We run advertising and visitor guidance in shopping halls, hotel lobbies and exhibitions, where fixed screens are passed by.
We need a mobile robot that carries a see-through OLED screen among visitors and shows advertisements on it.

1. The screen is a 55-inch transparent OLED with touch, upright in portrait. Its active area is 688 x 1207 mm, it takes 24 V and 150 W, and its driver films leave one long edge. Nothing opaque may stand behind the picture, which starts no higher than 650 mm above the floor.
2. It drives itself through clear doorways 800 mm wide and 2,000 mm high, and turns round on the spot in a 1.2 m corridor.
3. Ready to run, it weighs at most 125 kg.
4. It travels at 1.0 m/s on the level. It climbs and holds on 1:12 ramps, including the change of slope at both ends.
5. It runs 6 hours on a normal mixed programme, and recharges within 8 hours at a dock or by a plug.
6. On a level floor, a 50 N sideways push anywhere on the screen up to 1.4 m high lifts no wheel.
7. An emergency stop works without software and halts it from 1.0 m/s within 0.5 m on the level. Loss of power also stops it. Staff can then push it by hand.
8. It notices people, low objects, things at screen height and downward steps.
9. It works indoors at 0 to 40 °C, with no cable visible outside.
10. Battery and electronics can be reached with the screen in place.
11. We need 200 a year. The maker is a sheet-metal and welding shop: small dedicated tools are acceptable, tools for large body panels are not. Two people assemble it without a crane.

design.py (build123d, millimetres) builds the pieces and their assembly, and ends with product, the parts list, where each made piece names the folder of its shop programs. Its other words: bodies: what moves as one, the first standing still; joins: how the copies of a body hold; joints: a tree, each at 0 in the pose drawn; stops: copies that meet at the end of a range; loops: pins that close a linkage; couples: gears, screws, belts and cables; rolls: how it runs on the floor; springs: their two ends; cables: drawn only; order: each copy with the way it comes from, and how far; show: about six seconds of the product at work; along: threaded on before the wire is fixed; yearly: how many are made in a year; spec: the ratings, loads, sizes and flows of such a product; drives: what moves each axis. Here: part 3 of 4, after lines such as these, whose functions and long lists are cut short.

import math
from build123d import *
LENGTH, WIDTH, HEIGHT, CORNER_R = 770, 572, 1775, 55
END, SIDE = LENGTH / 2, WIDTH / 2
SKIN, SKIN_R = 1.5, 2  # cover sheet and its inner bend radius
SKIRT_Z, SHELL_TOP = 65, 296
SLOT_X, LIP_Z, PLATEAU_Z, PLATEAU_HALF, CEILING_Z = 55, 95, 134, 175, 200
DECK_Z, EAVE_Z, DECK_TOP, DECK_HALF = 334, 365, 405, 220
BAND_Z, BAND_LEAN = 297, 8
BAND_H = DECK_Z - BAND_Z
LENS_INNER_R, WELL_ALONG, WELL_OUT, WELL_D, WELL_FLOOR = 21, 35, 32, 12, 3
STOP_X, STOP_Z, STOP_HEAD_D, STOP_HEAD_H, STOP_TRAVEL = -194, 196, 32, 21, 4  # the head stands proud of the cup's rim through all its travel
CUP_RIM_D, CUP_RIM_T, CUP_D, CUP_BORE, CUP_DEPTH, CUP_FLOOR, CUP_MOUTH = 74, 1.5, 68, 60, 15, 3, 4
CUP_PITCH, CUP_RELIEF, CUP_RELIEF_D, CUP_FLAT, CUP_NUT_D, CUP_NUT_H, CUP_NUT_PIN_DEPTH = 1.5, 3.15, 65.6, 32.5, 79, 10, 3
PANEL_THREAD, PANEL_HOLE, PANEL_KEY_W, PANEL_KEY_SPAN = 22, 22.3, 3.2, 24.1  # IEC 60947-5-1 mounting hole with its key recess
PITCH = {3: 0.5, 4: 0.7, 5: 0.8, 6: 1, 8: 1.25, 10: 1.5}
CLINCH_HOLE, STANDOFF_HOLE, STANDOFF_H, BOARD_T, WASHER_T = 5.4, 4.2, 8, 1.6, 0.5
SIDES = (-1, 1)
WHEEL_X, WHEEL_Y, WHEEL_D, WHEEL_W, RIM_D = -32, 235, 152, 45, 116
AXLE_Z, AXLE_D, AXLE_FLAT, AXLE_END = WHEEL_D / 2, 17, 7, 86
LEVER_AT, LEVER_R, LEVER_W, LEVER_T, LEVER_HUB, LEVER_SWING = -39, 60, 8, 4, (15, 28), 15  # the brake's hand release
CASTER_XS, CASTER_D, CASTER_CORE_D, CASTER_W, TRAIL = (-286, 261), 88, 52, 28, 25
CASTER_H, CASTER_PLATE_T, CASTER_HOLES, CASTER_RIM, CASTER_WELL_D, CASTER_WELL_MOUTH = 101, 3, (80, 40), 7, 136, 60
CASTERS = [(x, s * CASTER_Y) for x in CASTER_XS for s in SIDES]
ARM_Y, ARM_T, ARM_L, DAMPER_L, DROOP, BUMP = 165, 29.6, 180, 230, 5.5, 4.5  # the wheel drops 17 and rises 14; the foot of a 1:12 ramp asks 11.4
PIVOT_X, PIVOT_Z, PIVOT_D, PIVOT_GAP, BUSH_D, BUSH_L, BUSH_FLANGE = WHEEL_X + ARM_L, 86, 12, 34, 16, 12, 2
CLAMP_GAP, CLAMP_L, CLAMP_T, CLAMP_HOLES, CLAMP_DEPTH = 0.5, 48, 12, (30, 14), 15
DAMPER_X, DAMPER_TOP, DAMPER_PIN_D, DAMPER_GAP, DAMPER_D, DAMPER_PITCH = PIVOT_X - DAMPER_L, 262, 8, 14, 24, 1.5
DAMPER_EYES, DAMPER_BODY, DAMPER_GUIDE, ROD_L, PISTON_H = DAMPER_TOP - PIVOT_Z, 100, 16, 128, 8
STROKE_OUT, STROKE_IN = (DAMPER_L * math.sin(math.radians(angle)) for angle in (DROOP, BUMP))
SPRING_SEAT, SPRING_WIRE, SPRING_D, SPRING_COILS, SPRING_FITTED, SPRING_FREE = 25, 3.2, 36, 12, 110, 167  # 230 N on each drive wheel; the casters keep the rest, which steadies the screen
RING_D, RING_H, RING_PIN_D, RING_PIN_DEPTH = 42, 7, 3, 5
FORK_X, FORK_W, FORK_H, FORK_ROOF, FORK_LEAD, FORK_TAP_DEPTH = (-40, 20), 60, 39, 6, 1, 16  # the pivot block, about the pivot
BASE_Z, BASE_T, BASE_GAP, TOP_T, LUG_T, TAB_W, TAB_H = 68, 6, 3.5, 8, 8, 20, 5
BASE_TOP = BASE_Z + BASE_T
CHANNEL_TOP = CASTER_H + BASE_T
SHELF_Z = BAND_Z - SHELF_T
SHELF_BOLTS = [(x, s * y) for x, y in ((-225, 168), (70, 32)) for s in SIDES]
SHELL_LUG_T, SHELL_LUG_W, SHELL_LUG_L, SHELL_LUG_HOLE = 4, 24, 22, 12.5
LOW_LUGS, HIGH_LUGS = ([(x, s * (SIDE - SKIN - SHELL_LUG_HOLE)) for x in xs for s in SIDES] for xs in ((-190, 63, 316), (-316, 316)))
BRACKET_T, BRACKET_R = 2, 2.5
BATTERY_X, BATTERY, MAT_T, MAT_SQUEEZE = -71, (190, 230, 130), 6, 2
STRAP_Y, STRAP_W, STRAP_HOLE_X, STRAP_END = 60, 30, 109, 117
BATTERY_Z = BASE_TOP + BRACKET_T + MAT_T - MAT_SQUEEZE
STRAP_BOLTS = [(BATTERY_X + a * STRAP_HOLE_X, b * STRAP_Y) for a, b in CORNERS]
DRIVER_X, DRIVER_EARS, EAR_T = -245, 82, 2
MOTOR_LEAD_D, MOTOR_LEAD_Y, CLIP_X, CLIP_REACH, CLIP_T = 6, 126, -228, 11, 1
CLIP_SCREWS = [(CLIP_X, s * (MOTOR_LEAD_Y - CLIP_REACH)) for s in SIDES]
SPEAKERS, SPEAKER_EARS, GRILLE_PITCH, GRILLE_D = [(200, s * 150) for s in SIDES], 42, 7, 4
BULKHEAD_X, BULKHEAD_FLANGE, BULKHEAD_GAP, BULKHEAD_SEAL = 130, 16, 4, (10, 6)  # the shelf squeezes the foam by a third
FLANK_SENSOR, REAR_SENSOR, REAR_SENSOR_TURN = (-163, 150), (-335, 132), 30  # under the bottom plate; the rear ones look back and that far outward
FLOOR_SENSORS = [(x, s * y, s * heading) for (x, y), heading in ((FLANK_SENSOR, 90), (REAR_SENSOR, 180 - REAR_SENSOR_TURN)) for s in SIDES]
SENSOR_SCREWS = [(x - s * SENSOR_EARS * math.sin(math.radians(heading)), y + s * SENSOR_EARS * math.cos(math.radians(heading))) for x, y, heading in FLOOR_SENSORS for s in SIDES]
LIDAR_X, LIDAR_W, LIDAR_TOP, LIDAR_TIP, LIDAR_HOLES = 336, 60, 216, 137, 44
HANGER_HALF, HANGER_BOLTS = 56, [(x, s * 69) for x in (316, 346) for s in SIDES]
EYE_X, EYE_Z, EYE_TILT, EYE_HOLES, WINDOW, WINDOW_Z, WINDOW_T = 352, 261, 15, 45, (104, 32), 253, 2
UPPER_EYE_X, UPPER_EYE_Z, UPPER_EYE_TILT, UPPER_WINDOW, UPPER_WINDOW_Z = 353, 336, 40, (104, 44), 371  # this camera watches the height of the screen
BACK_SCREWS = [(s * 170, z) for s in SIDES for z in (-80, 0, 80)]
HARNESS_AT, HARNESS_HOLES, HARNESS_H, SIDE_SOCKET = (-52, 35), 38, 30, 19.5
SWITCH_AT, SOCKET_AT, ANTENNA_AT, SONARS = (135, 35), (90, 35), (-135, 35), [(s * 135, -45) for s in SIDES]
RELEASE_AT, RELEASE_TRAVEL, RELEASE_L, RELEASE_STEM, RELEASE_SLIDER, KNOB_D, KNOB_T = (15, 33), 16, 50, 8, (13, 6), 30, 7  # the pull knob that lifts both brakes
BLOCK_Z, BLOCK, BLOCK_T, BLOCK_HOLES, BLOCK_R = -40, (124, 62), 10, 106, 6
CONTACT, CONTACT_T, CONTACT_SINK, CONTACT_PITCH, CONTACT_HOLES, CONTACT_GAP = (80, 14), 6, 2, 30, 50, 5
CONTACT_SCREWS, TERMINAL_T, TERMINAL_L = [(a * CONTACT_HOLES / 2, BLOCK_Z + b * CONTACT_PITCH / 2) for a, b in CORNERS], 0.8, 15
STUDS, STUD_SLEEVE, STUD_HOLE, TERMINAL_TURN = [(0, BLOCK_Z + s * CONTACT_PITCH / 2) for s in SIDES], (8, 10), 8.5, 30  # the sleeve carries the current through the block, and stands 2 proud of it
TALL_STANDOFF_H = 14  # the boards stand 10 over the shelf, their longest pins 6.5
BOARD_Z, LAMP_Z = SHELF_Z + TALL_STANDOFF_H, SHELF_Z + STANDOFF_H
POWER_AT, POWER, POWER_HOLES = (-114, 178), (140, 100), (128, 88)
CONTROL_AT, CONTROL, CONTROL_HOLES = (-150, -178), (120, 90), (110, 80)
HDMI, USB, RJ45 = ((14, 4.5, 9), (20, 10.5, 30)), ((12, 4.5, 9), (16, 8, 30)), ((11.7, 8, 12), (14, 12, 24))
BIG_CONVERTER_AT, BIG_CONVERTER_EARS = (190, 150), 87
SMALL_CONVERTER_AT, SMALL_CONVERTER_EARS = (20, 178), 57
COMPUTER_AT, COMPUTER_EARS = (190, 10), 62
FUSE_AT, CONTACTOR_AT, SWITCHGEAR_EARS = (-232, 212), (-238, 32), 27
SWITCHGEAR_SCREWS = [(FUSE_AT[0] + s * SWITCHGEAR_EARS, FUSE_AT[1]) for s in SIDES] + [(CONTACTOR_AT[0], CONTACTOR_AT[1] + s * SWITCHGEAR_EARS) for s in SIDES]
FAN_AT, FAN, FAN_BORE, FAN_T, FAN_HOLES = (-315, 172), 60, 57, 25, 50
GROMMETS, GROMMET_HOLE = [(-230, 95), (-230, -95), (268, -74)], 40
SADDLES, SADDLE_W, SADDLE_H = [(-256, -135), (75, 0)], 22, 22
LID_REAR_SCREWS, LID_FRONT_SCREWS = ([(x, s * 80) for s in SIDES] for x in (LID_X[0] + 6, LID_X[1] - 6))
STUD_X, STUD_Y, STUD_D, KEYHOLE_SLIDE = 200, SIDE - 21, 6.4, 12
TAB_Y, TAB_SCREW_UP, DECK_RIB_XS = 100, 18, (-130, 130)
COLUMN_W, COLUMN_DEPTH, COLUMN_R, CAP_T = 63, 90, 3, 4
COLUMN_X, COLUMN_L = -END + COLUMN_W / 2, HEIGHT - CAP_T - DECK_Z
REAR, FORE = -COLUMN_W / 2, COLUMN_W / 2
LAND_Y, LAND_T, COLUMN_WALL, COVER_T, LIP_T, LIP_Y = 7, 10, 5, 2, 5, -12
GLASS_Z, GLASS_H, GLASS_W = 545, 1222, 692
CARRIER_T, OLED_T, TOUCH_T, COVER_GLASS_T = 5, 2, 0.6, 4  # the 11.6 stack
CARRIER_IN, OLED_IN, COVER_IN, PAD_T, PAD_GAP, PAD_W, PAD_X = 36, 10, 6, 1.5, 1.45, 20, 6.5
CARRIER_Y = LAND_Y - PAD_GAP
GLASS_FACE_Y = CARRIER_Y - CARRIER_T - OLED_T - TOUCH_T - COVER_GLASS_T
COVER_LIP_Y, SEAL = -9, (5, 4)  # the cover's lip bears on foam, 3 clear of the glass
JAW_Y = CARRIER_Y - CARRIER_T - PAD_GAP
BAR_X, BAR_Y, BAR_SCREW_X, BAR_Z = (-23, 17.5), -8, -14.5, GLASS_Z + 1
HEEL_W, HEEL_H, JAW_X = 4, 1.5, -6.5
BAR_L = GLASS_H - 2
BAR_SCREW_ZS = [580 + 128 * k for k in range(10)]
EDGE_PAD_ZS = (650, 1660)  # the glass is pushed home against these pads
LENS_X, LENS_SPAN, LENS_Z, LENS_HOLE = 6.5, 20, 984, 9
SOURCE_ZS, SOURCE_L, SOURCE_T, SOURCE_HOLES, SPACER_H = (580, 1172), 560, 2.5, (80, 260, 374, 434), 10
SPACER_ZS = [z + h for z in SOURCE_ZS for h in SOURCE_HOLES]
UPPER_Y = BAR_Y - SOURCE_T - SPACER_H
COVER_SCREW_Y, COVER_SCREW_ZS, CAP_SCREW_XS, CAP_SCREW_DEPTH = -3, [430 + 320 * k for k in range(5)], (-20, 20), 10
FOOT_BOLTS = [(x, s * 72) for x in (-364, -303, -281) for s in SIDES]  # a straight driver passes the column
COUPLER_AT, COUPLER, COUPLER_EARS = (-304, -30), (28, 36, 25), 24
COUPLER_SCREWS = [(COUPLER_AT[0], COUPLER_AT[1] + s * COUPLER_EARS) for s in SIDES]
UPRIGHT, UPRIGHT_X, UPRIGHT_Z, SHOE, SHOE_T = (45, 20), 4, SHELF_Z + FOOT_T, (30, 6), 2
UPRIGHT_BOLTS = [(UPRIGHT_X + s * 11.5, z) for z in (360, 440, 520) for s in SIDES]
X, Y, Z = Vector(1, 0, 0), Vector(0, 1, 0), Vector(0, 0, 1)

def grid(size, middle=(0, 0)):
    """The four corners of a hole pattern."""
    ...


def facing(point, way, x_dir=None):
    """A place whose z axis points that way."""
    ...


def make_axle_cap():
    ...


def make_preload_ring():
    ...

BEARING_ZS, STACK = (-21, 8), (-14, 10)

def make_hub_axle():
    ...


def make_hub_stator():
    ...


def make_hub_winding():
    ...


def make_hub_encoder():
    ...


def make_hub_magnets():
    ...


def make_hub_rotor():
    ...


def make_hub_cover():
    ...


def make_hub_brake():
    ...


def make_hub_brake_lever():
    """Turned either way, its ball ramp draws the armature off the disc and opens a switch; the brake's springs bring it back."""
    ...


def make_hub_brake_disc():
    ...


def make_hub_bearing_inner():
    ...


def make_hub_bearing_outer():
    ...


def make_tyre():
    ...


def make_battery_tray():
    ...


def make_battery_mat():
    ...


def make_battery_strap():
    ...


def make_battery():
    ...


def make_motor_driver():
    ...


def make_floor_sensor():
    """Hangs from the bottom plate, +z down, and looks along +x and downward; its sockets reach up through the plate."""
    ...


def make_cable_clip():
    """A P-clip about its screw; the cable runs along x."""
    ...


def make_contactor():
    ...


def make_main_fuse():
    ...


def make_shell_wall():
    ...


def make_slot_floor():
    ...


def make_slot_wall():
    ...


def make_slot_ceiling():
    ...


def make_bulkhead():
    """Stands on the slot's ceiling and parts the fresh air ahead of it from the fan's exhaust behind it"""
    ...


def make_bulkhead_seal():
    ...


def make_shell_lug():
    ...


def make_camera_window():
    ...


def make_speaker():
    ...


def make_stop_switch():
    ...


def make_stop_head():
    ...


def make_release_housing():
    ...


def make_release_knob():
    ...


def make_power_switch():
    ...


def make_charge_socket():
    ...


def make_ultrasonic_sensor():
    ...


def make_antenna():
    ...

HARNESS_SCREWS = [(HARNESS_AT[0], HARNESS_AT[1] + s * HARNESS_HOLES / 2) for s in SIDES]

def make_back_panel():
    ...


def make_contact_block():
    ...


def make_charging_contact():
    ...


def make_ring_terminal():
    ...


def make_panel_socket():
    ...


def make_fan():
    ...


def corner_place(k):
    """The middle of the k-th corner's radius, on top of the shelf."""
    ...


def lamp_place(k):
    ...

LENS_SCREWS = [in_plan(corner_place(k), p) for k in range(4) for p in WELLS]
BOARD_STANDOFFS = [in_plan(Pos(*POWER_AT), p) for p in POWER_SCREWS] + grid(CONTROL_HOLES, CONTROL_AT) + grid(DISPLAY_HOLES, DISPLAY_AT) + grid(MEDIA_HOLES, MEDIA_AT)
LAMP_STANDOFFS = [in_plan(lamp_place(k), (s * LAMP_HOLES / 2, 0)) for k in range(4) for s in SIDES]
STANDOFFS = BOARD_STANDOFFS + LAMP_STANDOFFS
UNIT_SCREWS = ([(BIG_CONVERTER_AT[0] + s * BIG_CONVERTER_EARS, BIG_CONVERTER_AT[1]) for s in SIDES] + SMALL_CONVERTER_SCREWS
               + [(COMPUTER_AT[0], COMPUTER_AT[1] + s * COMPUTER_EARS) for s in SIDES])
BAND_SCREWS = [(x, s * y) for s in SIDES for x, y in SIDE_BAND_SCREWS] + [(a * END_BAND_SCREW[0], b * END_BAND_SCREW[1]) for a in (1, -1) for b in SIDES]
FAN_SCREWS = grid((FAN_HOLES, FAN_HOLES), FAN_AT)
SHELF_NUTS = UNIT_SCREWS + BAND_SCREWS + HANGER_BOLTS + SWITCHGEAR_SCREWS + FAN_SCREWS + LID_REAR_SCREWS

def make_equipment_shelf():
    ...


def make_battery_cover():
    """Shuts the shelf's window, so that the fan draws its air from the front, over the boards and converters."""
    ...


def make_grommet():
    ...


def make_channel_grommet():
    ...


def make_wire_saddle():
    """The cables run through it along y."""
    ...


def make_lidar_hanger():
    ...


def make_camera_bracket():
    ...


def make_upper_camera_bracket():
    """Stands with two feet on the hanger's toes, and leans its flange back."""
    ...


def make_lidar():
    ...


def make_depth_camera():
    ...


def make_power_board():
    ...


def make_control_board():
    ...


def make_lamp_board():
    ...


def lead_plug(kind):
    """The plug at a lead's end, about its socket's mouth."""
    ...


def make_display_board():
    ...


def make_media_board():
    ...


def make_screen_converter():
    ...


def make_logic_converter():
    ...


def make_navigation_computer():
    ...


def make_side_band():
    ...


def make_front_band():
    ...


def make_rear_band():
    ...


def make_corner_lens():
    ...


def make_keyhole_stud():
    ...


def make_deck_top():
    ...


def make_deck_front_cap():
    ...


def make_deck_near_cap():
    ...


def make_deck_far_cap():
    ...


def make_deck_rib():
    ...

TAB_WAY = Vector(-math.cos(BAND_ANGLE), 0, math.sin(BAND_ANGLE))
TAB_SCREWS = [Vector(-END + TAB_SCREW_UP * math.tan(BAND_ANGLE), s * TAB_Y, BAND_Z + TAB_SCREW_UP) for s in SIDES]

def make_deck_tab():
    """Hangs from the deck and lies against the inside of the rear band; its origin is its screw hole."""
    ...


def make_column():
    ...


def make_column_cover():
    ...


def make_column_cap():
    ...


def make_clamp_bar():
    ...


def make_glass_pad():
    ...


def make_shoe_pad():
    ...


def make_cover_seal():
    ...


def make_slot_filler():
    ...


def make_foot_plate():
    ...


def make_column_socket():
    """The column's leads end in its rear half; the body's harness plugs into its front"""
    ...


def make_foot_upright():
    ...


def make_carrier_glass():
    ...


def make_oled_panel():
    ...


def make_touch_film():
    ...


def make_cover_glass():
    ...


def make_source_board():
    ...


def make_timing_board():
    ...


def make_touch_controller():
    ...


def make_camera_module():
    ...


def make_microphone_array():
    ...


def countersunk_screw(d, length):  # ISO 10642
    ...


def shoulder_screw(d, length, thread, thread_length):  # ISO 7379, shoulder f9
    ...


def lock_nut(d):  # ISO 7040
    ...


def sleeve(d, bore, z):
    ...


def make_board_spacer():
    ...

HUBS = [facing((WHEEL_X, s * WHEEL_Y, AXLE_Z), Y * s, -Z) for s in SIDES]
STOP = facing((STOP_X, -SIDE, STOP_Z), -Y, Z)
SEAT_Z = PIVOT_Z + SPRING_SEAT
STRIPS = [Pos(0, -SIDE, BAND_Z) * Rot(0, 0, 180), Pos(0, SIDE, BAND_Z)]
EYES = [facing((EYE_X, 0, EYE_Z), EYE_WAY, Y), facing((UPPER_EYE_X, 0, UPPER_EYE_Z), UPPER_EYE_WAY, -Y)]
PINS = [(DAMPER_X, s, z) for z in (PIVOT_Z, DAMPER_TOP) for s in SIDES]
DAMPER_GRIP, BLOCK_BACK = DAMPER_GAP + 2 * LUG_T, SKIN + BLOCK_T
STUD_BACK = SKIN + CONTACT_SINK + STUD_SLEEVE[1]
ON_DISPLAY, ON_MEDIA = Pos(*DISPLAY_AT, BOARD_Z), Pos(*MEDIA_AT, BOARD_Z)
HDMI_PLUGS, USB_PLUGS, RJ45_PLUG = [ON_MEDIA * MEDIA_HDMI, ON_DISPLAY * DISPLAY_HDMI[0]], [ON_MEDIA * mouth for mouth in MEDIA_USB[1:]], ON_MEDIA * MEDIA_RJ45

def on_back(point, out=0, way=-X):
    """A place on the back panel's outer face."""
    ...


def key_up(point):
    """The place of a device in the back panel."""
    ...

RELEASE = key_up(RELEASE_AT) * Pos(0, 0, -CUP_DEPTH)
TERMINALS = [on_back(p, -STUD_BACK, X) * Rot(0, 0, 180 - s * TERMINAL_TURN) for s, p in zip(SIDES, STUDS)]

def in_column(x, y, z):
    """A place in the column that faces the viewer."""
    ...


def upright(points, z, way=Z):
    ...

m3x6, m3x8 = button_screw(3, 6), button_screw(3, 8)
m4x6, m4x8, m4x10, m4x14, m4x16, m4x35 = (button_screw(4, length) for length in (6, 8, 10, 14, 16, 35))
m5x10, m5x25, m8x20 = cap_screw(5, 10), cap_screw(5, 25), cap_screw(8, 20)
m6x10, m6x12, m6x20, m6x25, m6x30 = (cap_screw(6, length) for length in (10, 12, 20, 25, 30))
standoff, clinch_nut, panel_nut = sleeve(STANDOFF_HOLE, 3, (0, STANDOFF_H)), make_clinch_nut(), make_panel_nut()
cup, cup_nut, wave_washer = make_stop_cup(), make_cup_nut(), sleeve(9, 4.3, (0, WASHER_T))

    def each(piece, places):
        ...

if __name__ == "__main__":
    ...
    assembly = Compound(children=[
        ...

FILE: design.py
        *each(make_preload_ring(), [Pos(DAMPER_X, s * ARM_Y, SEAT_Z + SPRING_FITTED + k * RING_H) for s in SIDES for k in (0, 1)]),  # Preload ring
        *each(shoulder_screw(DAMPER_PIN_D, DAMPER_GRIP, 6, 11), [facing((x, s * (ARM_Y + DAMPER_GRIP / 2), z), Y * s) for x, s, z in PINS]),  # Damper bolt
        *each(lock_nut(6), [facing((x, s * (ARM_Y - DAMPER_GRIP / 2), z), -Y * s) for x, s, z in PINS]),  # Damper nut
        *each(make_hub_axle(), HUBS),  # Hub axle
        *each(make_hub_stator(), HUBS),  # Hub stator
        *each(make_hub_winding(), HUBS),  # Hub winding
        *each(make_hub_encoder(), HUBS),  # Hub encoder
        *each(make_hub_brake(), HUBS),  # Hub brake
        *each(make_hub_brake_lever(), HUBS),  # Hub brake lever
        *each(make_hub_brake_disc(), HUBS),  # Hub brake disc
        *each(make_hub_bearing_inner(), [hub * Pos(0, 0, z) for hub in HUBS for z in BEARING_ZS]),  # Hub bearing inner ring
        *each(make_hub_bearing_outer(), [hub * Pos(0, 0, z) for hub in HUBS for z in BEARING_ZS]),  # Hub bearing outer ring
        *each(make_hub_magnets(), HUBS),  # Hub magnets
        *each(make_hub_rotor(), HUBS),  # Hub rotor
        *each(make_hub_cover(), HUBS),  # Hub cover
        *each(make_tyre(), HUBS),  # Tyre
        *each(make_axle_cap(), [Pos(WHEEL_X, s * ARM_Y, AXLE_Z - AXLE_FLAT - CLAMP_T) for s in SIDES]),  # Axle cap
        *each(m6x25, upright([p for s in SIDES for p in grid(CLAMP_HOLES, (WHEEL_X, s * ARM_Y))], AXLE_Z - AXLE_FLAT - CLAMP_T, -Z)),  # Axle screw, thread lock

        Pos(DRIVER_X, 0, CHANNEL_TOP) * make_motor_driver(),  # Motor driver-1
        *each(m4x8, upright([(DRIVER_X, s * DRIVER_EARS) for s in SIDES], CHANNEL_TOP + EAR_T)),  # Driver screw
        *each(make_cable_clip(), [Location((x, y, CHANNEL_TOP), 180 * (y < 0)) for x, y in CLIP_SCREWS]),  # Cable clip
        *each(m4x8, upright(CLIP_SCREWS, CHANNEL_TOP + 2 * CLIP_T)),  # Clip screw
        *each(make_floor_sensor(), [Location((x, y, BASE_Z), heading) * Rot(180, 0, 0) for x, y, heading in FLOOR_SENSORS]),  # Floor sensor
        *each(m4x8, upright(SENSOR_SCREWS, BASE_Z - EAR_T, -Z)),  # Floor sensor screw
        *each(make_channel_grommet(), upright([(REAR_SENSOR[0], s * REAR_SENSOR[1]) for s in SIDES], CASTER_H)),  # Channel grommet
        Pos(BATTERY_X, 0, BASE_TOP) * make_battery_tray(),  # Battery tray-1
        Pos(BATTERY_X, 0, BASE_TOP + BRACKET_T) * make_battery_mat(),  # Battery mat-1
        Pos(BATTERY_X, 0, BATTERY_Z) * make_battery(),  # Battery-1
        *each(make_battery_strap(), [Pos(BATTERY_X, s * STRAP_Y, BASE_TOP + BRACKET_T) for s in SIDES]),  # Battery strap
        *each(m5x10, upright(STRAP_BOLTS, BASE_TOP + 2 * BRACKET_T)),  # Strap screw, thread lock

        Pos(0, 0, SKIRT_Z) * make_shell_wall(),  # Shell wall-1
        Pos(0, 0, LIP_Z) * make_slot_floor(),  # Slot floor-1
        Pos(0, 0, LIP_Z - 1) * make_slot_wall(),  # Slot wall-1
        Pos(0, 0, CEILING_Z) * make_slot_ceiling(),  # Slot ceiling-1
        Pos(BULKHEAD_X, 0, CEILING_Z + SKIN) * make_bulkhead(),  # Bulkhead-1
        Pos(BULKHEAD_X + (BULKHEAD_FLANGE + SKIN_R) / 2, 0, SHELF_Z - BULKHEAD_GAP) * make_bulkhead_seal(),  # Bulkhead seal-1
        *each(make_shell_lug(), [Location((x, y, z), 180 * (y < 0)) for lugs, z in ((LOW_LUGS, BASE_TOP), (HIGH_LUGS, SHELF_Z - SHELL_LUG_T)) for x, y in lugs]),  # Shell lug
        *each(m4x10, upright(LOW_LUGS, BASE_Z, -Z)),  # Shell screw
        *each(clinch_nut, [on_back(p, -2 * SKIN, X) for p in BACK_SCREWS]),  # Shell clinch nut
        *each(make_camera_window(), [facing((END - SKIN, 0, z), -X, Y) for z in (WINDOW_Z, UPPER_WINDOW_Z)]),  # Camera window
        *each(standoff, upright([(x + s * SPEAKER_EARS, y) for x, y in SPEAKERS for s in SIDES], CEILING_Z)),  # Speaker standoff
        *each(make_speaker(), [Pos(*p, CEILING_Z + SKIN) for p in SPEAKERS]),  # Speaker
        *each(m3x6, upright([(x + s * SPEAKER_EARS, y) for x, y in SPEAKERS for s in SIDES], CEILING_Z + STANDOFF_H + BOARD_T)),  # Speaker screw
        STOP * cup,  # Stop cup-1
        STOP * Pos(0, 0, -SKIN - CUP_NUT_H) * cup_nut,  # Cup nut-1
        STOP * Pos(0, 0, -CUP_DEPTH) * make_stop_switch(),  # Emergency stop switch-1
        STOP * Pos(0, 0, -CUP_DEPTH) * make_stop_head(),  # Emergency stop button-1
        STOP * Pos(0, 0, -CUP_DEPTH - CUP_FLOOR - 4) * panel_nut,  # Panel nut-1

        on_back((0, 0), 0, X) * make_back_panel(),  # Back panel-1
        key_up(SWITCH_AT) * make_power_switch(),  # Power switch-1
        key_up(SOCKET_AT) * make_charge_socket(),  # Charge socket-1
        key_up(ANTENNA_AT) * make_antenna(),  # Antenna-1
        *each(make_ultrasonic_sensor(), [key_up(p) for p in SONARS]),  # Ultrasonic sensor
        *each(panel_nut, [on_back(p, -SKIN, X) for p in (SWITCH_AT, SOCKET_AT, ANTENNA_AT, *SONARS)]),  # Panel nut
        key_up(RELEASE_AT) * cup,  # Release cup-1
        key_up(RELEASE_AT) * Pos(0, 0, -SKIN - CUP_NUT_H) * cup_nut,  # Cup nut-2
        RELEASE * make_release_housing(),  # Brake release-1
        RELEASE * make_release_knob(),  # Brake release knob-1
        RELEASE * Pos(0, 0, -CUP_FLOOR - 4) * panel_nut,  # Panel nut-7
        on_back(HARNESS_AT, -SKIN, X) * make_panel_socket(),  # Panel socket-1

        *each(m4x8, [on_back(p) for p in HARNESS_SCREWS]),  # Panel socket screw
        on_back((0, BLOCK_Z), -BLOCK_BACK) * make_contact_block(),  # Contact block-1
        *each(make_charging_contact(), [on_back((0, BLOCK_Z + s * CONTACT_PITCH / 2), -SKIN - CONTACT_SINK) for s in SIDES]),  # Charging contact
        *each(wave_washer, [on_back(p, -BLOCK_BACK, X) for p in CONTACT_SCREWS]),  # Contact washer
        *each(m4x14, [on_back(p, -BLOCK_BACK - WASHER_T, X) for p in CONTACT_SCREWS]),  # Contact screw
        *each(sleeve(STUD_SLEEVE[0], 4.3, (0, STUD_SLEEVE[1])), [on_back(p, -STUD_BACK) for p in STUDS]),  # Terminal sleeve
        *each(make_ring_terminal(), TERMINALS),  # Ring terminal
        *each(wave_washer, [on_back(p, -STUD_BACK - TERMINAL_T, X) for p in STUDS]),  # Terminal washer
        *each(m4x16, [on_back(p, -STUD_BACK - TERMINAL_T - WASHER_T, X) for p in STUDS]),  # Terminal screw, thread lock
        *each(m4x10, [on_back((s * BLOCK_HOLES / 2, BLOCK_Z)) for s in SIDES]),  # Block screw
        *each(m4x6, [on_back(p) for p in BACK_SCREWS]),  # Back screw

        Pos(0, 0, SHELF_Z) * make_equipment_shelf(),  # Equipment shelf-1
        *each(sleeve(STANDOFF_HOLE, 3, (0, TALL_STANDOFF_H)), upright(BOARD_STANDOFFS, SHELF_Z)),  # Board standoff
        *each(standoff, upright(LAMP_STANDOFFS, SHELF_Z)),  # Lamp standoff
        *each(clinch_nut, upright(SHELF_NUTS, SHELF_Z, -Z)),  # Shelf clinch nut
        *each(make_grommet(), upright(GROMMETS, SHELF_Z)),  # Grommet
        *each(make_wire_saddle(), [Pos(*p, BAND_Z) for p in SADDLES]),  # Wire saddle
        Pos(LIDAR_X, 0, LIDAR_TOP) * make_lidar_hanger(),  # Lidar hanger-1
        Pos(LIDAR_X, 0, LIDAR_TOP) * make_lidar(),  # Lidar-1
        Pos(LIDAR_X, 0, LIDAR_TOP + BRACKET_T) * make_camera_bracket(),  # Camera bracket-1
        Pos(0, 0, BAND_Z + BRACKET_T) * make_upper_camera_bracket(),  # Upper camera bracket-1
        *each(make_depth_camera(), EYES),  # Depth camera
        *each(m3x6, [eye * facing((s * EYE_HOLES / 2, 0, -BRACKET_T), -Z) for eye in EYES for s in SIDES]),  # Depth camera screw
        *each(m3x8, [Pos(LIDAR_X + a * LIDAR_HOLES / 2, b * LIDAR_HOLES / 2, LIDAR_TOP + BRACKET_T * (1 + (a < 0))) for a in (1, -1) for b in SIDES]),  # Lidar screw
        *each(m4x10, upright(HANGER_BOLTS, BAND_Z + 2 * BRACKET_T)),  # Hanger screw
        Pos(*POWER_AT, BOARD_Z) * make_power_board(),  # Power board-1
        Pos(*CONTROL_AT, BOARD_Z) * make_control_board(),  # Control board-1
        ON_DISPLAY * make_display_board(),  # Display board-1
        ON_MEDIA * make_media_board(),  # Media board-1
        *each(lead_plug(HDMI), HDMI_PLUGS),  # HDMI plug
        *each(lead_plug(USB), USB_PLUGS),  # USB plug
        RJ45_PLUG * lead_plug(RJ45),  # Ethernet plug-1
        *each(make_lamp_board(), [lamp_place(k) for k in range(4)]),  # Lamp board
        *each(m3x6, upright(BOARD_STANDOFFS, BOARD_Z + BOARD_T) + upright(LAMP_STANDOFFS, LAMP_Z + BOARD_T)),  # Board screw
        Pos(*BIG_CONVERTER_AT, BAND_Z) * make_screen_converter(),  # Screen converter-1
        Pos(*SMALL_CONVERTER_AT, BAND_Z) * make_logic_converter(),  # Logic converter-1
        Pos(*COMPUTER_AT, BAND_Z) * make_navigation_computer(),  # Navigation computer-1
        *each(m4x8, upright(UNIT_SCREWS, BAND_Z + EAR_T)),  # Unit screw
        Pos(*FUSE_AT, BAND_Z) * make_main_fuse(),  # Main fuse-1
        Location((*CONTACTOR_AT, BAND_Z), 90) * make_contactor(),  # Contactor-1
        *each(m4x8, upright(SWITCHGEAR_SCREWS, BAND_Z + EAR_T)),  # Switchgear screw
        facing((*FAN_AT, BAND_Z + FAN_T), -Z, X) * make_fan(),  # Fan-1
        *each(m4x35, upright(FAN_SCREWS, BAND_Z + FAN_T)),  # Fan screw
        Pos(0, 0, BAND_Z) * make_battery_cover(),  # Battery cover-1
        *each(m4x10, upright(LID_REAR_SCREWS + LID_FRONT_SCREWS, BAND_Z + SKIN)),  # Battery cover screw
        *each(m6x12, upright(SHELF_BOLTS, BAND_Z)),  # Shelf screw, thread lock
        *each(m4x8, upright(HIGH_LUGS, BAND_Z)),  # Shelf corner screw

        *each(make_side_band(), STRIPS),  # Side band
        *each(make_keyhole_stud(), [strip * Pos(s * STUD_X, STUD_Y - SIDE, BAND_H) for strip in STRIPS for s in SIDES]),  # Keyhole stud
        Pos(END, 0, BAND_Z) * Rot(0, 0, -90) * make_front_band(),  # Front band-1
        Pos(-END, 0, BAND_Z) * Rot(0, 0, 90) * make_rear_band(),  # Rear band-1
        *each(m4x8, upright(BAND_SCREWS, BAND_Z + SKIN)),  # Band screw
        *each(make_corner_lens(), [corner_place(k) for k in range(4)]),  # Corner lens
        *each(m3x8, upright(LENS_SCREWS, BAND_Z + WELL_FLOOR)),  # Lens screw

        Pos(0, 0, DECK_Z) * make_deck_top(),  # Deck top-1
        Pos(0, 0, DECK_Z) * make_deck_front_cap(),  # Deck front cap-1
        Location((0, 0, DECK_Z), 180) * make_deck_near_cap(),  # Deck near cap-1
        Location((0, 0, DECK_Z), 180) * make_deck_far_cap(),  # Deck far cap-1
        *each(make_deck_rib(), [Pos(x, 0, DECK_TOP - SKIN) for x in DECK_RIB_XS]),  # Deck rib
        *each(make_deck_tab(), [Pos(p - TAB_WAY * SKIN) for p in TAB_SCREWS]),  # Deck tab
        *each(clinch_nut, [facing(p - TAB_WAY * (SKIN + BRACKET_T), -TAB_WAY) for p in TAB_SCREWS]),  # Deck clinch nut
        *each(m4x8, [facing(p, TAB_WAY) for p in TAB_SCREWS]),  # Deck screw

        Pos(COLUMN_X, 0, SHELF_Z) * make_foot_plate(),  # Foot plate-1
        Pos(COLUMN_X + UPRIGHT_X, LAND_Y - UPRIGHT[1] / 2, UPRIGHT_Z) * make_foot_upright(),  # Foot upright-1
        *each(m8x20, upright(FOOT_BOLTS, UPRIGHT_Z)),  # Foot screw, thread lock
        Pos(*COUPLER_AT, UPRIGHT_Z) * make_column_socket(),  # Column socket-1
        *each(m4x8, upright(COUPLER_SCREWS, UPRIGHT_Z + EAR_T)),  # Column socket screw
        Pos(COLUMN_X, 0, DECK_Z) * make_column(),  # Column-1
        *each(m6x30, [in_column(x, LAND_Y - UPRIGHT[1], z) for x, z in UPRIGHT_BOLTS]),  # Upright screw, thread lock
        Pos(COLUMN_X + UPRIGHT_X + 7, CARRIER_Y - CARRIER_T / 2, GLASS_Z - SHOE_T) * make_shoe_pad(),  # Shoe pad-1
        *each(make_shoe_pad(), [facing((COLUMN_X + JAW_X, JAW_Y + SHOE[1] / 2 + 0.3, z), X, Z) for z in EDGE_PAD_ZS]),  # Edge pad
        facing((COLUMN_X + UPRIGHT_X + UPRIGHT[0] / 2, (LAND_Y + COVER_LIP_Y) / 2, (GLASS_Z - 1 + DECK_Z) / 2), X, Y) * make_slot_filler(),  # Slot filler-1
        *each(make_glass_pad(), [in_column(PAD_X, y, BAR_Z + BAR_L / 2) for y in (LAND_Y, JAW_Y + PAD_T)]),  # Glass pad
        in_column(FORE, CARRIER_Y, GLASS_Z) * make_carrier_glass(),  # Carrier glass-1
        in_column(FORE, CARRIER_Y - CARRIER_T, GLASS_Z) * make_oled_panel(),  # OLED panel-1
        in_column(FORE, CARRIER_Y - CARRIER_T - OLED_T, GLASS_Z) * make_touch_film(),  # Touch film-1
        in_column(FORE, CARRIER_Y - CARRIER_T - OLED_T - TOUCH_T, GLASS_Z) * make_cover_glass(),  # Cover glass-1
        in_column(FORE - SEAL[0] / 2, GLASS_FACE_Y, BAR_Z + BAR_L / 2) * make_cover_seal(),  # Cover seal-1
        Pos(COLUMN_X, 0, BAR_Z) * make_clamp_bar(),  # Clamp bar-1
        *each(m5x25, [in_column(BAR_SCREW_X, BAR_Y, z) for z in BAR_SCREW_ZS]),  # Clamp screw, thread lock
        *each(make_source_board(), [in_column(LENS_X, BAR_Y, z) for z in SOURCE_ZS]),  # Source board
        *each(make_board_spacer(), [in_column(LENS_X, BAR_Y - SOURCE_T, z) for z in SPACER_ZS]),  # Board spacer
        in_column(LENS_X, UPPER_Y, SPACER_ZS[0]) * make_timing_board(),  # Timing board-1
        in_column(LENS_X, UPPER_Y, SPACER_ZS[2]) * make_camera_module(),  # Camera module-1
        in_column(LENS_X, UPPER_Y, SPACER_ZS[4]) * make_touch_controller(),  # Touch controller-1
        in_column(LENS_X, UPPER_Y, SPACER_ZS[6]) * make_microphone_array(),  # Microphone array-1
        *each(m3x6, [in_column(LENS_X, UPPER_Y - BOARD_T, z) for z in SPACER_ZS]),  # Column board screw
        Pos(COLUMN_X, 0, DECK_Z) * make_column_cover(),  # Column cover-1
        *each(m4x8, [facing((-END, COVER_SCREW_Y, z), -X) for z in COVER_SCREW_ZS]),  # Cover screw
        Pos(COLUMN_X, 0, HEIGHT - CAP_T) * make_column_cap(),  # Column cap-1
        *each(countersunk_screw(4, 12), upright([(COLUMN_X + x, LAND_Y + LAND_T / 2) for x in CAP_SCREW_XS], HEIGHT)),  # Cap screw
    ])


# ---------------------------------------------------------------- product
def copies(name, *numbers):
    """copies("Pin", 4) are Pin-1 to Pin-4; copies("Pin", 3, 4) are Pin-3 to Pin-4."""
    first, last = numbers if len(numbers) == 2 else (1, numbers[0])
    return [f"{name}-{k}" for k in range(first, last + 1)]


def made(name, material, finish, **more):
    return {name: {"folder": name.lower().replace(" ", "_"), "material": material, "finish": finish, **more}}


def bought(name, what, finish=None, grams=None, **more):
    return {name: {"bought": what, **({"finish": finish, "grams": grams} if finish else {}), **more}}


def standard(what, *names):
    return {name: {"bought": what} for name in names}


def thread(d, start, end, male=False, pitch=None):
    return {"male": male, "d": d, "pitch": pitch or PITCH[d], "from": list(start), "to": list(end)}


def put(names, way=None, travel=40, **more):
    return {"put": [names] if isinstance(names, str) else names, **({"from": list(way), "travel": travel} if way is not None else {}), **more}


def group(name, *steps):
    return {"group": name, "steps": list(steps)}


WHITE, FRAME, ZINC = "white paint", "dark grey paint", "zinc steel"
S235, DC01, PROFILE = "mild steel S235", "steel DC01", "aluminium 6063-T6"
HUB = "6 inch brushless hub motor 36 V 200 W, direct drive, 6 N m rated, 15 N m peak, 4096-count encoder, spring-applied brake 6 N m, 24 V 8 W, with hand release lever and its switch"
CASTER = "low swivel castor 88 x 28, polyurethane, ball races, 80 kg"
DAMPER = "coil-over damper 198 mm, 40 mm stroke, M24 x 1.5 body"
SCREEN = "55 inch transparent OLED touch display 24 V 150 W, laminated in tempered glass"
STOP_UNIT = "emergency stop button 22 mm, latching, 2 NC"
RELEASE_UNIT = "turn-to-lock pull control 22 mm for two Bowden cables, 16 mm stroke"
CUP_THREAD = [thread(CUP_D, (0, 0, -SKIN - CUP_RELIEF), (0, 0, -CUP_DEPTH - CUP_FLOOR), True, CUP_PITCH)]
LONG_BARREL = [thread(PANEL_THREAD, (0, 0, 0), (0, 0, -19), True, 1)]
BARREL = [thread(PANEL_THREAD, (0, 0, 0), (0, 0, -13), True, 1)]
HUB_FIXED, HUB_TURNING = ("Hub axle", "Hub stator", "Hub winding", "Hub encoder", "Hub brake"), ("Hub rotor", "Hub magnets", "Hub cover", "Hub brake disc", "Tyre")
HANDS = {1: "right", 2: "left"}
CASTER_NAMES = ["rear right", "rear left", "front right", "front left"]

pieces = {
    **made("Bottom plate", S235, FRAME), **made("Caster channel", S235, FRAME), **made("Rear post", S235, FRAME), **made("Front post", S235, FRAME),
    **made("Top plate", S235, FRAME), **made("Corner rib", S235, FRAME), **made("Floor rib", S235, FRAME), **made("Damper lug", S235, FRAME),
    **made("Pivot block", "aluminium 6061-T6", "aluminium"), **made("Swing arm", "aluminium 6061-T6", "aluminium"), **made("Axle cap", S235, ZINC), **made("Spring", "spring steel", "red paint"),
    **made("Preload ring", "aluminium 6061-T6", "aluminium", threads=[thread(DAMPER_D, (0, 0, 0), (0, 0, RING_H), pitch=DAMPER_PITCH)]),
    **made("Battery tray", DC01, ZINC), **made("Battery mat", "foam", "dark grey rubber"), **made("Battery strap", DC01, ZINC),
    **made("Shell wall", DC01, WHITE), **made("Slot floor", DC01, WHITE), **made("Slot wall", DC01, WHITE), **made("Slot ceiling", DC01, WHITE), **made("Shell lug", S235, WHITE),
    **made("Bulkhead", DC01, WHITE), **made("Camera window", "acrylic", "clear"),
    **made("Stop cup", "acetal (POM)", "#c9c9cc plastic", threads=CUP_THREAD), **made("Release cup", "acetal (POM)", "#c9c9cc plastic", threads=CUP_THREAD, folder="stop_cup"),
    **made("Cup nut", "acetal (POM)", "#c9c9cc plastic", threads=[thread(CUP_D, (0, 0, 0), (0, 0, CUP_NUT_H), pitch=CUP_PITCH)]),
    **made("Back panel", DC01, WHITE), **made("Contact block", "phenolic laminate", "black plastic"), **made("Charging contact", "copper", "nickel"),
    **made("Equipment shelf", "aluminium 5052-H32", "aluminium"), **made("Lidar hanger", DC01, ZINC), **made("Camera bracket", DC01, ZINC),
    **made("Upper camera bracket", DC01, ZINC), **made("Battery cover", "aluminium 5052-H32", "aluminium"),
    **made("Power board", "FR4", "green plastic"), **made("Control board", "FR4", "green plastic"), **made("Lamp board", "FR4", "white plastic"),
    **made("Side band", DC01, WHITE), **made("Front band", DC01, WHITE), **made("Rear band", DC01, WHITE), **made("Corner lens", "PC", "#dfeaff plastic"),
    **made("Deck top", DC01, WHITE), **made("Deck front cap", DC01, WHITE), **made("Deck near cap", DC01, WHITE), **made("Deck far cap", DC01, WHITE),
    **made("Deck rib", DC01, WHITE), **made("Deck tab", DC01, WHITE),
    **made("Foot plate", S235, FRAME), **made("Foot upright", S235, FRAME), **made("Column", PROFILE, WHITE), **made("Column cover", PROFILE, WHITE),
    **made("Column cap", "aluminium 5052-H32", WHITE), **made("Clamp bar", PROFILE, "aluminium"),
    **made("Glass pad", "rubber EPDM", "grey rubber"), **made("Shoe pad", "rubber EPDM", "grey rubber"), **made("Edge pad", "rubber EPDM", "grey rubber", folder="shoe_pad"),
    **made("Slot filler", "ABS", "white plastic"),

    **bought("Hub axle", HUB, "steel", 170), **bought("Hub stator", HUB, "steel", 950), **bought("Hub winding", HUB, "copper", 400), **bought("Hub encoder", HUB, "green plastic", 15),
    **bought("Hub bearing inner ring", HUB, "steel", 14), **bought("Hub bearing outer ring", HUB, "steel", 25), **bought("Hub magnets", HUB, "nickel", 170),
    **bought("Hub rotor", HUB, "black paint", 600), **bought("Hub cover", HUB, "black paint", 120), **bought("Tyre", HUB, "black rubber", 400, material="rubber"),
    **bought("Hub brake", HUB, "blackened steel", 950), **bought("Hub brake disc", HUB, "steel", 50), **bought("Hub brake lever", HUB, ZINC, 60),
    **bought("Brake release", RELEASE_UNIT, "nickel", 110, threads=LONG_BARREL), **bought("Brake release knob", RELEASE_UNIT, "black plastic", 30),
    **bought("Caster plate", CASTER, ZINC, 220), **bought("Caster fork", CASTER, ZINC, 220), **bought("Caster core", CASTER, "black plastic", 90), **bought("Caster tread", CASTER, "#e08a2e plastic", 130),
    **bought("Damper body", DAMPER, "blackened steel", 130, threads=[thread(DAMPER_D, (0, 0, -17), (0, 0, -60), True, DAMPER_PITCH)]),
    **bought("Damper rod", DAMPER, "chrome", 110), **bought("Bump rubber", DAMPER, "black rubber", 9, material="rubber"), **bought("Rebound rubber", DAMPER, "black rubber", 1, material="rubber"),
    **bought("Pivot bush", "flanged sintered bronze bush 12 x 16 x 14", "bronze", 11, material="sintered bronze"),
    **bought("Pivot bolt", "shoulder screw ISO 7379 12 x 60 M10", "blackened steel", 79, material="steel", threads=[thread(10, (0, 0, -FORK_W), (0, 0, -FORK_W - 16), True)]),
    **bought("Damper bolt", "shoulder screw ISO 7379 8 x 30 M6", "blackened steel", 19, material="steel", threads=[thread(6, (0, 0, -DAMPER_GRIP), (0, 0, -DAMPER_GRIP - 11), True)]),
    **bought("Battery", "LiFePO4 battery 38.4 V 25 Ah with thermistor and protection board: key input, precharge, separate charge port, CAN gauge", "#27477d plastic", 9800),
    **bought("Motor driver", "dual brushless servo driver 24-48 V, 15 A a channel, 30 A peak, CAN, enable input, two inhibit inputs, two brake outputs, inrush limiter", "black paint", 450),
    **bought("Contactor", "DC contactor 48 V 50 A, 12 V coil, mirror contact", "black plastic", 180), **bought("Main fuse", "fuse holder with MIDI fuse 58 V 30 A", "black plastic", 50),
    **bought("Speaker", "boxed loudspeaker 8 ohm 10 W", "black plastic", 160),
    **bought("Emergency stop switch", STOP_UNIT, "light grey plastic", 30, threads=LONG_BARREL), **bought("Emergency stop button", STOP_UNIT, "#d8232f plastic", 10),
    **bought("Power switch", "key switch 22 mm, 48 V 0.5 A", "nickel", 35, threads=BARREL), **bought("Charge socket", "charging socket 22 mm, 2 poles, 60 V 10 A, with an isolated switch that the plug closes", "nickel", 25, threads=BARREL),
    **bought("Antenna", "flat Wi-Fi antenna 2.4 and 5 GHz, panel mounting", "white plastic", 30, threads=BARREL), **bought("Ultrasonic sensor", "ultrasonic range sensor 40 kHz, 5 V 0.1 W", "black plastic", 15, threads=BARREL),
    **bought("Panel nut", "panel nut M22 x 1", "nickel", 7, threads=[thread(PANEL_THREAD, (0, 0, 0), (0, 0, 4), pitch=1)]),
    **bought("Fan", "fan 60 x 25, 12 V 2 W", "black plastic", 60), **bought("Ring terminal", "crimp ring terminal M4, 1.5 mm2", "nickel", 1, material="copper"),
    **bought("Terminal sleeve", "tinned brass spacer 8 x 4.3 x 10", "nickel", 3, material="brass"),
    **bought("Floor sensor", "time-of-flight distance sensor, 8 x 8 zones, 60 x 60 degrees, CAN, 12 V 0.5 W", "black plastic", 15),
    **bought("HDMI plug", "HDMI type A plug, moulded on its lead", "black plastic", 10), **bought("USB plug", "USB type A plug, moulded on its lead", "black plastic", 6),
    **bought("Ethernet plug", "RJ45 plug, moulded on its lead", "blue plastic", 4),
    **bought("Panel socket", "keyed latching connector, 16 poles, 60 V 9 A", "black plastic", 25, threads=[thread(4, (0, s * HARNESS_HOLES / 2, 0), (0, s * HARNESS_HOLES / 2, 9)) for s in SIDES]),
    **bought("Column socket", "keyed latching connector for video, three USB and 24 V 10 A", "black plastic", 40),
    **bought("Cover seal", "self-adhesive EPDM foam tape 5 x 4", "grey rubber", 4, material="foam"), **bought("Bulkhead seal", "self-adhesive EPDM foam tape 10 x 6", "grey rubber", 5, material="foam"),
    **bought("Cable clip", "nylon P-clip for a 6 mm cable", "black plastic", 1, material="PA6"), **bought("Wire saddle", "self-adhesive nylon wire saddle 22 x 22", "white plastic", 2, material="PA6"),
    **bought("Grommet", "open grommet for a 40 mm hole", "black rubber", 5, material="rubber"), **bought("Channel grommet", "open grommet for a 16 mm hole", "black rubber", 2, material="rubber"),
    **bought("Lidar", "single-plane lidar 905 nm, 270 degrees, 25 m, 12 V 3 W", "light grey plastic", 170, threads=[thread(3, (*p, 0), (*p, -8)) for p in grid((LIDAR_HOLES, LIDAR_HOLES))]),
    **bought("Depth camera", "depth camera 79 x 63 degrees, USB 5 V 2.5 W", "black plastic", 80, threads=[thread(3, (s * EYE_HOLES / 2, 0, 0), (s * EYE_HOLES / 2, 0, 6)) for s in SIDES]),
    **bought("Display board", "OLED display control board 24 V 6 W, HDMI, USB, RS232", "green plastic", 190), **bought("Media board", "quad-core media board 4 GB / 32 GB with amplifier, 12 V 10 W", "#1f4f8f plastic", 170),
    **bought("Screen converter", "DC-DC converter 36 V to 24 V, 10 A", "aluminium", 750), **bought("Logic converter", "DC-DC converter 36 V to 12 V, 8 A", "aluminium", 320),
    **bought("Navigation computer", "fanless navigation computer with gyroscope, 12 V 15 W", "black paint", 800),
    **bought("Keyhole stud", "self-clinching keyhole stud 6.4 x 4", "steel", 1, material="stainless steel 303"),
    **bought("Carrier glass", SCREEN, "clear", 11100, material="glass"), **bought("OLED panel", SCREEN, "clear", 3600, material="glass"),
    **bought("Touch film", SCREEN, "clear", 600, material="PET"), **bought("Cover glass", SCREEN, "clear", 8500, material="glass"),
    **bought("Source board", "OLED source board with chip-on-film leads", "green plastic", 70), **bought("Timing board", "OLED timing board 24 V 5 W", "green plastic", 60),
    **bought("Touch controller", "ten-point capacitive touch controller, USB 5 V 0.5 W", "green plastic", 35), **bought("Camera module", "binocular 4K camera module, USB 5 V 1.5 W", "black plastic", 20),
    **bought("Microphone array", "four-microphone array, USB 5 V 0.5 W", "black plastic", 20),
    **bought("Board spacer", "hexagon spacer M3 x 10, male-female, with a captive 10 mm washer", "brass", 3, material="brass", threads=[thread(3, (0, 0, 0), (0, 0, -8), True), thread(3, (0, 0, SPACER_H), (0, 0, SPACER_H - 7))]),

    **standard("ISO7380 M3x6", "Speaker screw", "Depth camera screw", "Board screw", "Column board screw"), **standard("ISO7380 M3x8", "Lidar screw", "Lens screw"),
    **standard("ISO7380 M4x6", "Back screw"), **standard("ISO7380 M4x10", "Shell screw", "Block screw", "Hanger screw", "Battery cover screw"), **standard("ISO7380 M4x14", "Contact screw"), **standard("ISO7380 M4x35", "Fan screw"),
    **standard("ISO7380 M4x8", "Driver screw", "Clip screw", "Switchgear screw", "Panel socket screw", "Column socket screw", "Unit screw", "Band screw", "Shelf corner screw", "Deck screw", "Cover screw"),
    **standard("ISO7380 M4x8", "Floor sensor screw"), **standard("ISO7380 M4x16", "Terminal screw, thread lock"),
    **standard("ISO4762 M5x10", "Strap screw, thread lock"), **standard("ISO4762 M5x25", "Clamp screw, thread lock"), **standard("ISO4762 M6x10", "Caster screw, thread lock"),
    **standard("ISO4762 M6x12", "Shelf screw, thread lock"), **standard("ISO4762 M6x20", "Pivot screw, thread lock"), **standard("ISO4762 M6x25", "Axle screw, thread lock"), **standard("ISO4762 M6x30", "Upright screw, thread lock"),
    **standard("ISO4762 M8x20", "Foot screw, thread lock"), **standard("ISO10642 M4x12", "Cap screw"),
    **standard("ISO7040 M10", "Pivot nut"), **standard("ISO7040 M6", "Damper nut"), **standard("ISO2338 8x20", "Foot dowel"), **standard("ISO2338 6x16", "Pivot dowel"),
    **standard("DIN137 M4", "Contact washer", "Terminal washer"), **standard("CLINCH M4", "Shell clinch nut", "Shelf clinch nut", "Deck clinch nut"),
    **standard("STANDOFF M3x8", "Speaker standoff", "Lamp standoff"), **standard("STANDOFF M3x14", "Board standoff"),
}

bodies, joints, stops, loops, couples, springs, drives, wheels = {"chassis": []}, [], [], [], [], [], [], []
for k, hand in HANDS.items():
    y, pair = SIDES[k - 1] * ARM_Y, (2 * k - 1, 2 * k)
    bodies[f"{hand} arm"] = [f"{n}-{k}" for n in ("Swing arm", "Axle cap", "Damper bolt", "Damper nut", *HUB_FIXED)] + copies("Pivot bush", *pair) + copies("Hub bearing inner ring", *pair) + copies("Axle screw, thread lock", 4 * k - 3, 4 * k)
    bodies[f"{hand} wheel"] = [f"{n}-{k}" for n in HUB_TURNING] + copies("Hub bearing outer ring", *pair)
    bodies[f"{hand} brake lever"] = [f"Hub brake lever-{k}"]
    bodies[f"{hand} damper"] = [f"Damper body-{k}"] + copies("Preload ring", *pair)
    bodies[f"{hand} damper rod"] = [f"Damper rod-{k}", f"Bump rubber-{k}", f"Rebound rubber-{k}", f"Spring-{k}"]
    joints += [
        {"name": f"{hand} suspension", "type": "hinge", "on": "chassis", "moves": f"{hand} arm", "at": [PIVOT_X, y, PIVOT_Z], "axis": [0, 1, 0], "range": [-DROOP, BUMP]},
        {"name": f"{hand} wheel", "type": "hinge", "on": f"{hand} arm", "moves": f"{hand} wheel", "at": [WHEEL_X, SIDES[k - 1] * WHEEL_Y, AXLE_Z], "axis": [0, 1, 0]},
        {"name": f"{hand} brake lever", "type": "hinge", "on": f"{hand} arm", "moves": f"{hand} brake lever", "at": [WHEEL_X, SIDES[k - 1] * (WHEEL_Y + LEVER_AT), AXLE_Z], "axis": [0, -1, 0], "range": [0, LEVER_SWING]},
        {"name": f"{hand} damper eye", "type": "hinge", "on": "chassis", "moves": f"{hand} damper", "at": [DAMPER_X, y, DAMPER_TOP], "axis": [0, 1, 0]},
        {"name": f"{hand} damper stroke", "type": "slide", "on": f"{hand} damper", "moves": f"{hand} damper rod", "at": [DAMPER_X, y, DAMPER_TOP - DAMPER_BODY], "axis": [0, 0, 1], "range": [-math.ceil(STROKE_OUT), math.ceil(STROKE_IN)]}]
    loops.append({"between": [f"{hand} damper rod", f"{hand} arm"], "at": [DAMPER_X, y, PIVOT_Z], "axis": [0, 1, 0]})
    stops += [{"joint": f"{hand} suspension", "at": -DROOP, "between": [f"Rebound rubber-{k}", f"Damper body-{k}"]}, {"joint": f"{hand} suspension", "at": BUMP, "between": [f"Bump rubber-{k}", f"Damper body-{k}"]}]
    couples.append({"follows": f"{hand} brake lever", "drive": "brake release", "ratio": LEVER_SWING / RELEASE_TRAVEL, "between": [f"Hub brake lever-{k}", "Brake release knob-1"], "cable": True})
    springs.append({"copy": f"Spring-{k}", "from": [f"{hand} damper rod", [DAMPER_X, y, SEAT_Z]], "to": [f"{hand} damper", [DAMPER_X, y, SEAT_Z + SPRING_FITTED]]})
    drives.append({"joint": f"{hand} wheel", "by": [f"Hub stator-{k}", f"Hub rotor-{k}"], "rated": 6, "peak": 15, "speed": round(math.degrees(1000 / AXLE_Z)), "brake": True})  # 1 m/s
    wheels.append([f"{hand} wheel", f"Tyre-{k}"])
for k, (name, (x, y)) in enumerate(zip(CASTER_NAMES, CASTERS), 1):
    bodies[f"{name} caster fork"], bodies[f"{name} caster wheel"] = [f"Caster fork-{k}"], [f"Caster core-{k}", f"Caster tread-{k}"]
    joints += [{"name": f"{name} caster swivel", "type": "hinge", "on": "chassis", "moves": f"{name} caster fork", "at": [x, y, CASTER_H - 10], "axis": [0, 0, 1]},
               {"name": f"{name} caster wheel", "type": "hinge", "on": f"{name} caster fork", "moves": f"{name} caster wheel", "at": [x + TRAIL, y, CASTER_D / 2], "axis": [0, 1, 0]}]
    wheels.append([f"{name} caster wheel", f"Caster tread-{k}"])
bodies["stop button"] = ["Emergency stop button-1"]
joints.append({"name": "emergency stop", "type": "slide", "on": "chassis", "moves": "stop button", "at": [STOP_X, CUP_DEPTH - SIDE, STOP_Z], "axis": [0, 1, 0], "range": [0, STOP_TRAVEL],
               "holds_by": ["Emergency stop button-1", "Emergency stop switch-1"]})
stops.append({"joint": "emergency stop", "at": STOP_TRAVEL, "between": ["Emergency stop button-1", "Emergency stop switch-1"]})
bodies["release knob"] = ["Brake release knob-1"]
joints.append({"name": "brake release", "type": "slide", "on": "chassis", "moves": "release knob", "at": list(RELEASE.position), "axis": [-1, 0, 0], "range": [0, RELEASE_TRAVEL],
               "holds_by": ["Brake release knob-1", "Brake release-1"]})
stops += [{"joint": "brake release", "at": at, "between": ["Brake release knob-1", "Brake release-1"]} for at in (0, RELEASE_TRAVEL)]


def joined(names, other, how):
    return [[name, other, how] for name in names]


CLINCHED = copies("Board standoff", len(BOARD_STANDOFFS)) + copies("Lamp standoff", len(LAMP_STANDOFFS)) + copies("Shelf clinch nut", len(SHELF_NUTS))

joins = [
    # frame and column foot: MIG fillet welds
    *joined(copies("Caster channel", 2) + copies("Front post", 2), "Bottom plate-1", "weld"), *joined(copies("Rear post", 2), "Caster channel-1", "weld"),
    *joined(copies("Rear post", 2) + copies("Front post", 2) + copies("Damper lug", 4) + copies("Corner rib", 4), "Top plate-1", "weld"),
    *[[rib, p, "weld"] for rib, p in zip(copies("Corner rib", 4), copies("Rear post", 2) + copies("Front post", 2))], ["Foot upright-1", "Foot plate-1", "weld"],
    *[[f"Floor rib-{k}", other, "weld"] for k in HANDS for other in ("Bottom plate-1", f"Front post-{k}", "Caster channel-2")],
    # shell and deck: TIG seams, ground flush; bulkhead, ribs and tabs are spot welded
    ["Bulkhead-1", "Slot ceiling-1", "weld"],
    *joined(["Slot floor-1", "Slot wall-1", "Slot ceiling-1"] + copies("Shell lug", 10), "Shell wall-1", "weld"), *joined(["Slot floor-1", "Slot ceiling-1"], "Slot wall-1", "weld"),
    *joined(["Deck front cap-1", "Deck near cap-1", "Deck far cap-1"] + copies("Deck rib", 2) + copies("Deck tab", 2), "Deck top-1", "weld"),
    # nuts, standoffs and studs are self-clinching; saddles and foam seals are self-adhesive
    *joined(copies("Foot dowel", 2), "Top plate-1", "press"), *joined(copies("Shell clinch nut", 6), "Shell wall-1", "press"), *joined(copies("Speaker standoff", 4), "Slot ceiling-1", "press"),
    *joined(CLINCHED, "Equipment shelf-1", "press"), *joined(copies("Grommet", 3), "Equipment shelf-1", "snap"), *joined(copies("Channel grommet", 2), "Caster channel-1", "snap"),
    *[j for k in HANDS for j in (*joined(copies("Pivot bush", 2 * k - 1, 2 * k), f"Swing arm-{k}", "press"), *joined(copies("Keyhole stud", 2 * k - 1, 2 * k), f"Side band-{k}", "press"),
                                 *joined(copies("Pivot dowel", 2 * k - 1, 2 * k), f"Pivot block-{k}", "press"), [f"Deck clinch nut-{k}", f"Deck tab-{k}", "press"])],
    ["Battery mat-1", "Battery tray-1", "glue"], ["Camera window-1", "Shell wall-1", "glue"], ["Camera window-2", "Deck front cap-1", "glue"],
    *joined(copies("Wire saddle", 2), "Equipment shelf-1", "glue"), ["Cover seal-1", "Cover glass-1", "glue"], ["Bulkhead seal-1", "Bulkhead-1", "glue"],
    # the plugs are a push fit in their sockets
    *joined(["HDMI plug-1", "Ethernet plug-1", *copies("USB plug", 3)], "Media board-1", "press"), ["HDMI plug-2", "Display board-1", "press"],
    # the screen's layers are optically bonded
    ["OLED panel-1", "Carrier glass-1", "glue"], ["Touch film-1", "OLED panel-1", "glue"], ["Cover glass-1", "Touch film-1", "glue"],
    # the glass is bonded to its pads with an elastic adhesive
    *joined(["Shoe pad-1", "Slot filler-1"], "Foot upright-1", "glue"), ["Glass pad-1", "Column-1", "glue"], *joined(copies("Glass pad", 2) + copies("Edge pad", 2), "Carrier glass-1", "glue"),
]


def drive_unit(k):
    out, hand, pair = Y * SIDES[k - 1], HANDS[k], (2 * k - 1, 2 * k)
    motor = [f"{n}-{k}" for n in (*HUB_FIXED, *HUB_TURNING, "Hub brake lever")] + copies("Hub bearing inner ring", *pair) + copies("Hub bearing outer ring", *pair)
    return [
        group(f"{hand} arm", put(f"Swing arm-{k}"), put(f"Pivot bush-{pair[0]}", -Y, 20), put(f"Pivot bush-{pair[1]}", Y, 20),
              group(f"{hand} pivot", put(f"Pivot block-{k}"), put(copies("Pivot dowel", *pair), -Z, 20)), put(f"@{hand} pivot", Z, 50), put(f"Pivot bolt-{k}", Y, 90), put(f"Pivot nut-{k}", -Y, 30)),
        put(f"@{hand} arm", path=[[0, 0, 60], list(out * 170)]), put(copies("Pivot screw, thread lock", 4 * k - 3, 4 * k), -Z, 100),
        # the rings are set on the bench, to the spring's fitted length
        group(f"{hand} damper", put([f"{part}-{k}" for part in ("Damper body", "Damper rod", "Bump rubber", "Rebound rubber")]), put(f"Spring-{k}", Z, 180),
              put(f"Preload ring-{pair[0]}", Z, 60), put(f"Preload ring-{pair[1]}", Z, 60)),
        put(f"@{hand} damper", path=[[-30, 0, 0], list(out * 150)]), put([f"Damper bolt-{k}", f"Damper bolt-{k + 2}"], out, 150),
        put([f"Damper nut-{k}", f"Damper nut-{k + 2}"], path=[list(-out * 55), [0, 0, 230]]),
        put(motor, -Z, 130), put(f"Axle cap-{k}", -Z, 100), put(copies("Axle screw, thread lock", 4 * k - 3, 4 * k), -Z, 100)]


order = [
    put("Bottom plate-1"), put(copies("Caster channel", 2), Z, 60), put(copies("Rear post", 2) + copies("Front post", 2), Z, 100), put(copies("Floor rib", 2), Z, 60),
    group("top plate", put("Top plate-1"), put(copies("Damper lug", 4), -Z)), put("@top plate", Z, 60),
    put(copies("Corner rib", 2), path=[[100, 0, -20], [0, 0, 100]]), put(copies("Corner rib", 3, 4), X, 340),
    put(copies("Foot dowel", 2), Z),
    *[put([f"Caster {part}-{k}" for part in ("plate", "fork", "core", "tread")], -Z, 130) for k in range(1, 5)], put(copies("Caster screw, thread lock", 16), -Z, 130),
    *drive_unit(1), *drive_unit(2),
    put("Motor driver-1", path=[[0, 0, 10], [90, 0, 0], [0, 0, 200]]), put(copies("Driver screw", 2), Z, 210),
    *[put(f"Cable clip-{k}", Y * SIDES[k - 1], 180) for k in HANDS], put(copies("Clip screw", 2), Z, 210),
    put(copies("Channel grommet", 2), Z, 30), put(copies("Floor sensor", 4), -Z, 100), put(copies("Floor sensor screw", 8), -Z, 100),
    put("Battery tray-1", Z, 250), put("Battery mat-1", Z, 250),
    group("shell", put("Shell wall-1"), put(copies("Shell clinch nut", 6), path=[[10, 0, 0], [0, 0, 220]]), put("Slot wall-1", -Y, 600), put("Slot floor-1", path=[[0, 0, 5], [350, 0, 0]]),
          group("ceiling", put("Slot ceiling-1"), put("Bulkhead-1", Z), put(copies("Speaker standoff", 4), -Z, 20)), put("@ceiling", Z, 110),
          put(copies("Shell lug", 6), -Z, 30), put(copies("Shell lug", 7, 10), Z, 30),
          put("Bulkhead seal-1", Z, 30), put("Camera window-1", path=[[-10, 0, 0], [0, 0, 90]]), put(copies("Speaker", 2), Z, 110), put(copies("Speaker screw", 4), Z, 110),
          put("Stop cup-1", -Y), put("Cup nut-1", path=[[0, 40, 0], [0, 0, 160]]), put(["Emergency stop switch-1", "Emergency stop button-1"], -Y, 80), put("Panel nut-1", path=[[0, 50, 0], [0, 0, 130]])),
    put("@shell", Z, 260), put(copies("Shell screw", 6), -Z, 100),
    group("back panel", put("Back panel-1"), put("Release cup-1", -X), put("Cup nut-2", X), put(["Brake release-1", "Brake release knob-1"], -X, 80), put("Panel nut-7", X, 60),
          put(["Power switch-1", "Charge socket-1", "Antenna-1", *copies("Ultrasonic sensor", 2)], -X, 60), put(copies("Panel nut", 2, 6), X, 60),
          put("Panel socket-1", X, 60), put(copies("Panel socket screw", 2), -X), put("Contact block-1", X, 60), put(copies("Block screw", 2), -X), put(copies("Charging contact", 2), -X),
          put(copies("Contact washer", 4), X, 60), put(copies("Contact screw", 4), X, 60),
          *[put(copies(name, 2), X, 60) for name in ("Terminal sleeve", "Ring terminal", "Terminal washer", "Terminal screw, thread lock")]),
    put("@back panel", -X, 80), put(copies("Back screw", 6), -X),
    group("shelf", put("Equipment shelf-1"), put(CLINCHED, -Z, 20), put(copies("Grommet", 3) + copies("Wire saddle", 2), Z, 30),
          put(["Power board-1", "Control board-1", "Display board-1", "Media board-1", *copies("Lamp board", 4)], Z), put(copies("Board screw", len(STANDOFFS)), Z),
          put("HDMI plug-2", path=[[15, 0, 0], [0, 0, 60]]), *[put(name, path=[[-15, 0, 0], [0, 0, 60]]) for name in ("HDMI plug-1", *copies("USB plug", 3)[::-1])],
          put(["Screen converter-1", "Logic converter-1", "Navigation computer-1", "Main fuse-1", "Contactor-1", "Fan-1"], Z, 70),
          put(copies("Unit screw", 6) + copies("Switchgear screw", 4) + copies("Fan screw", 4), Z, 70), put("Ethernet plug-1", path=[[0, 15, 0], [0, 0, 60]])),
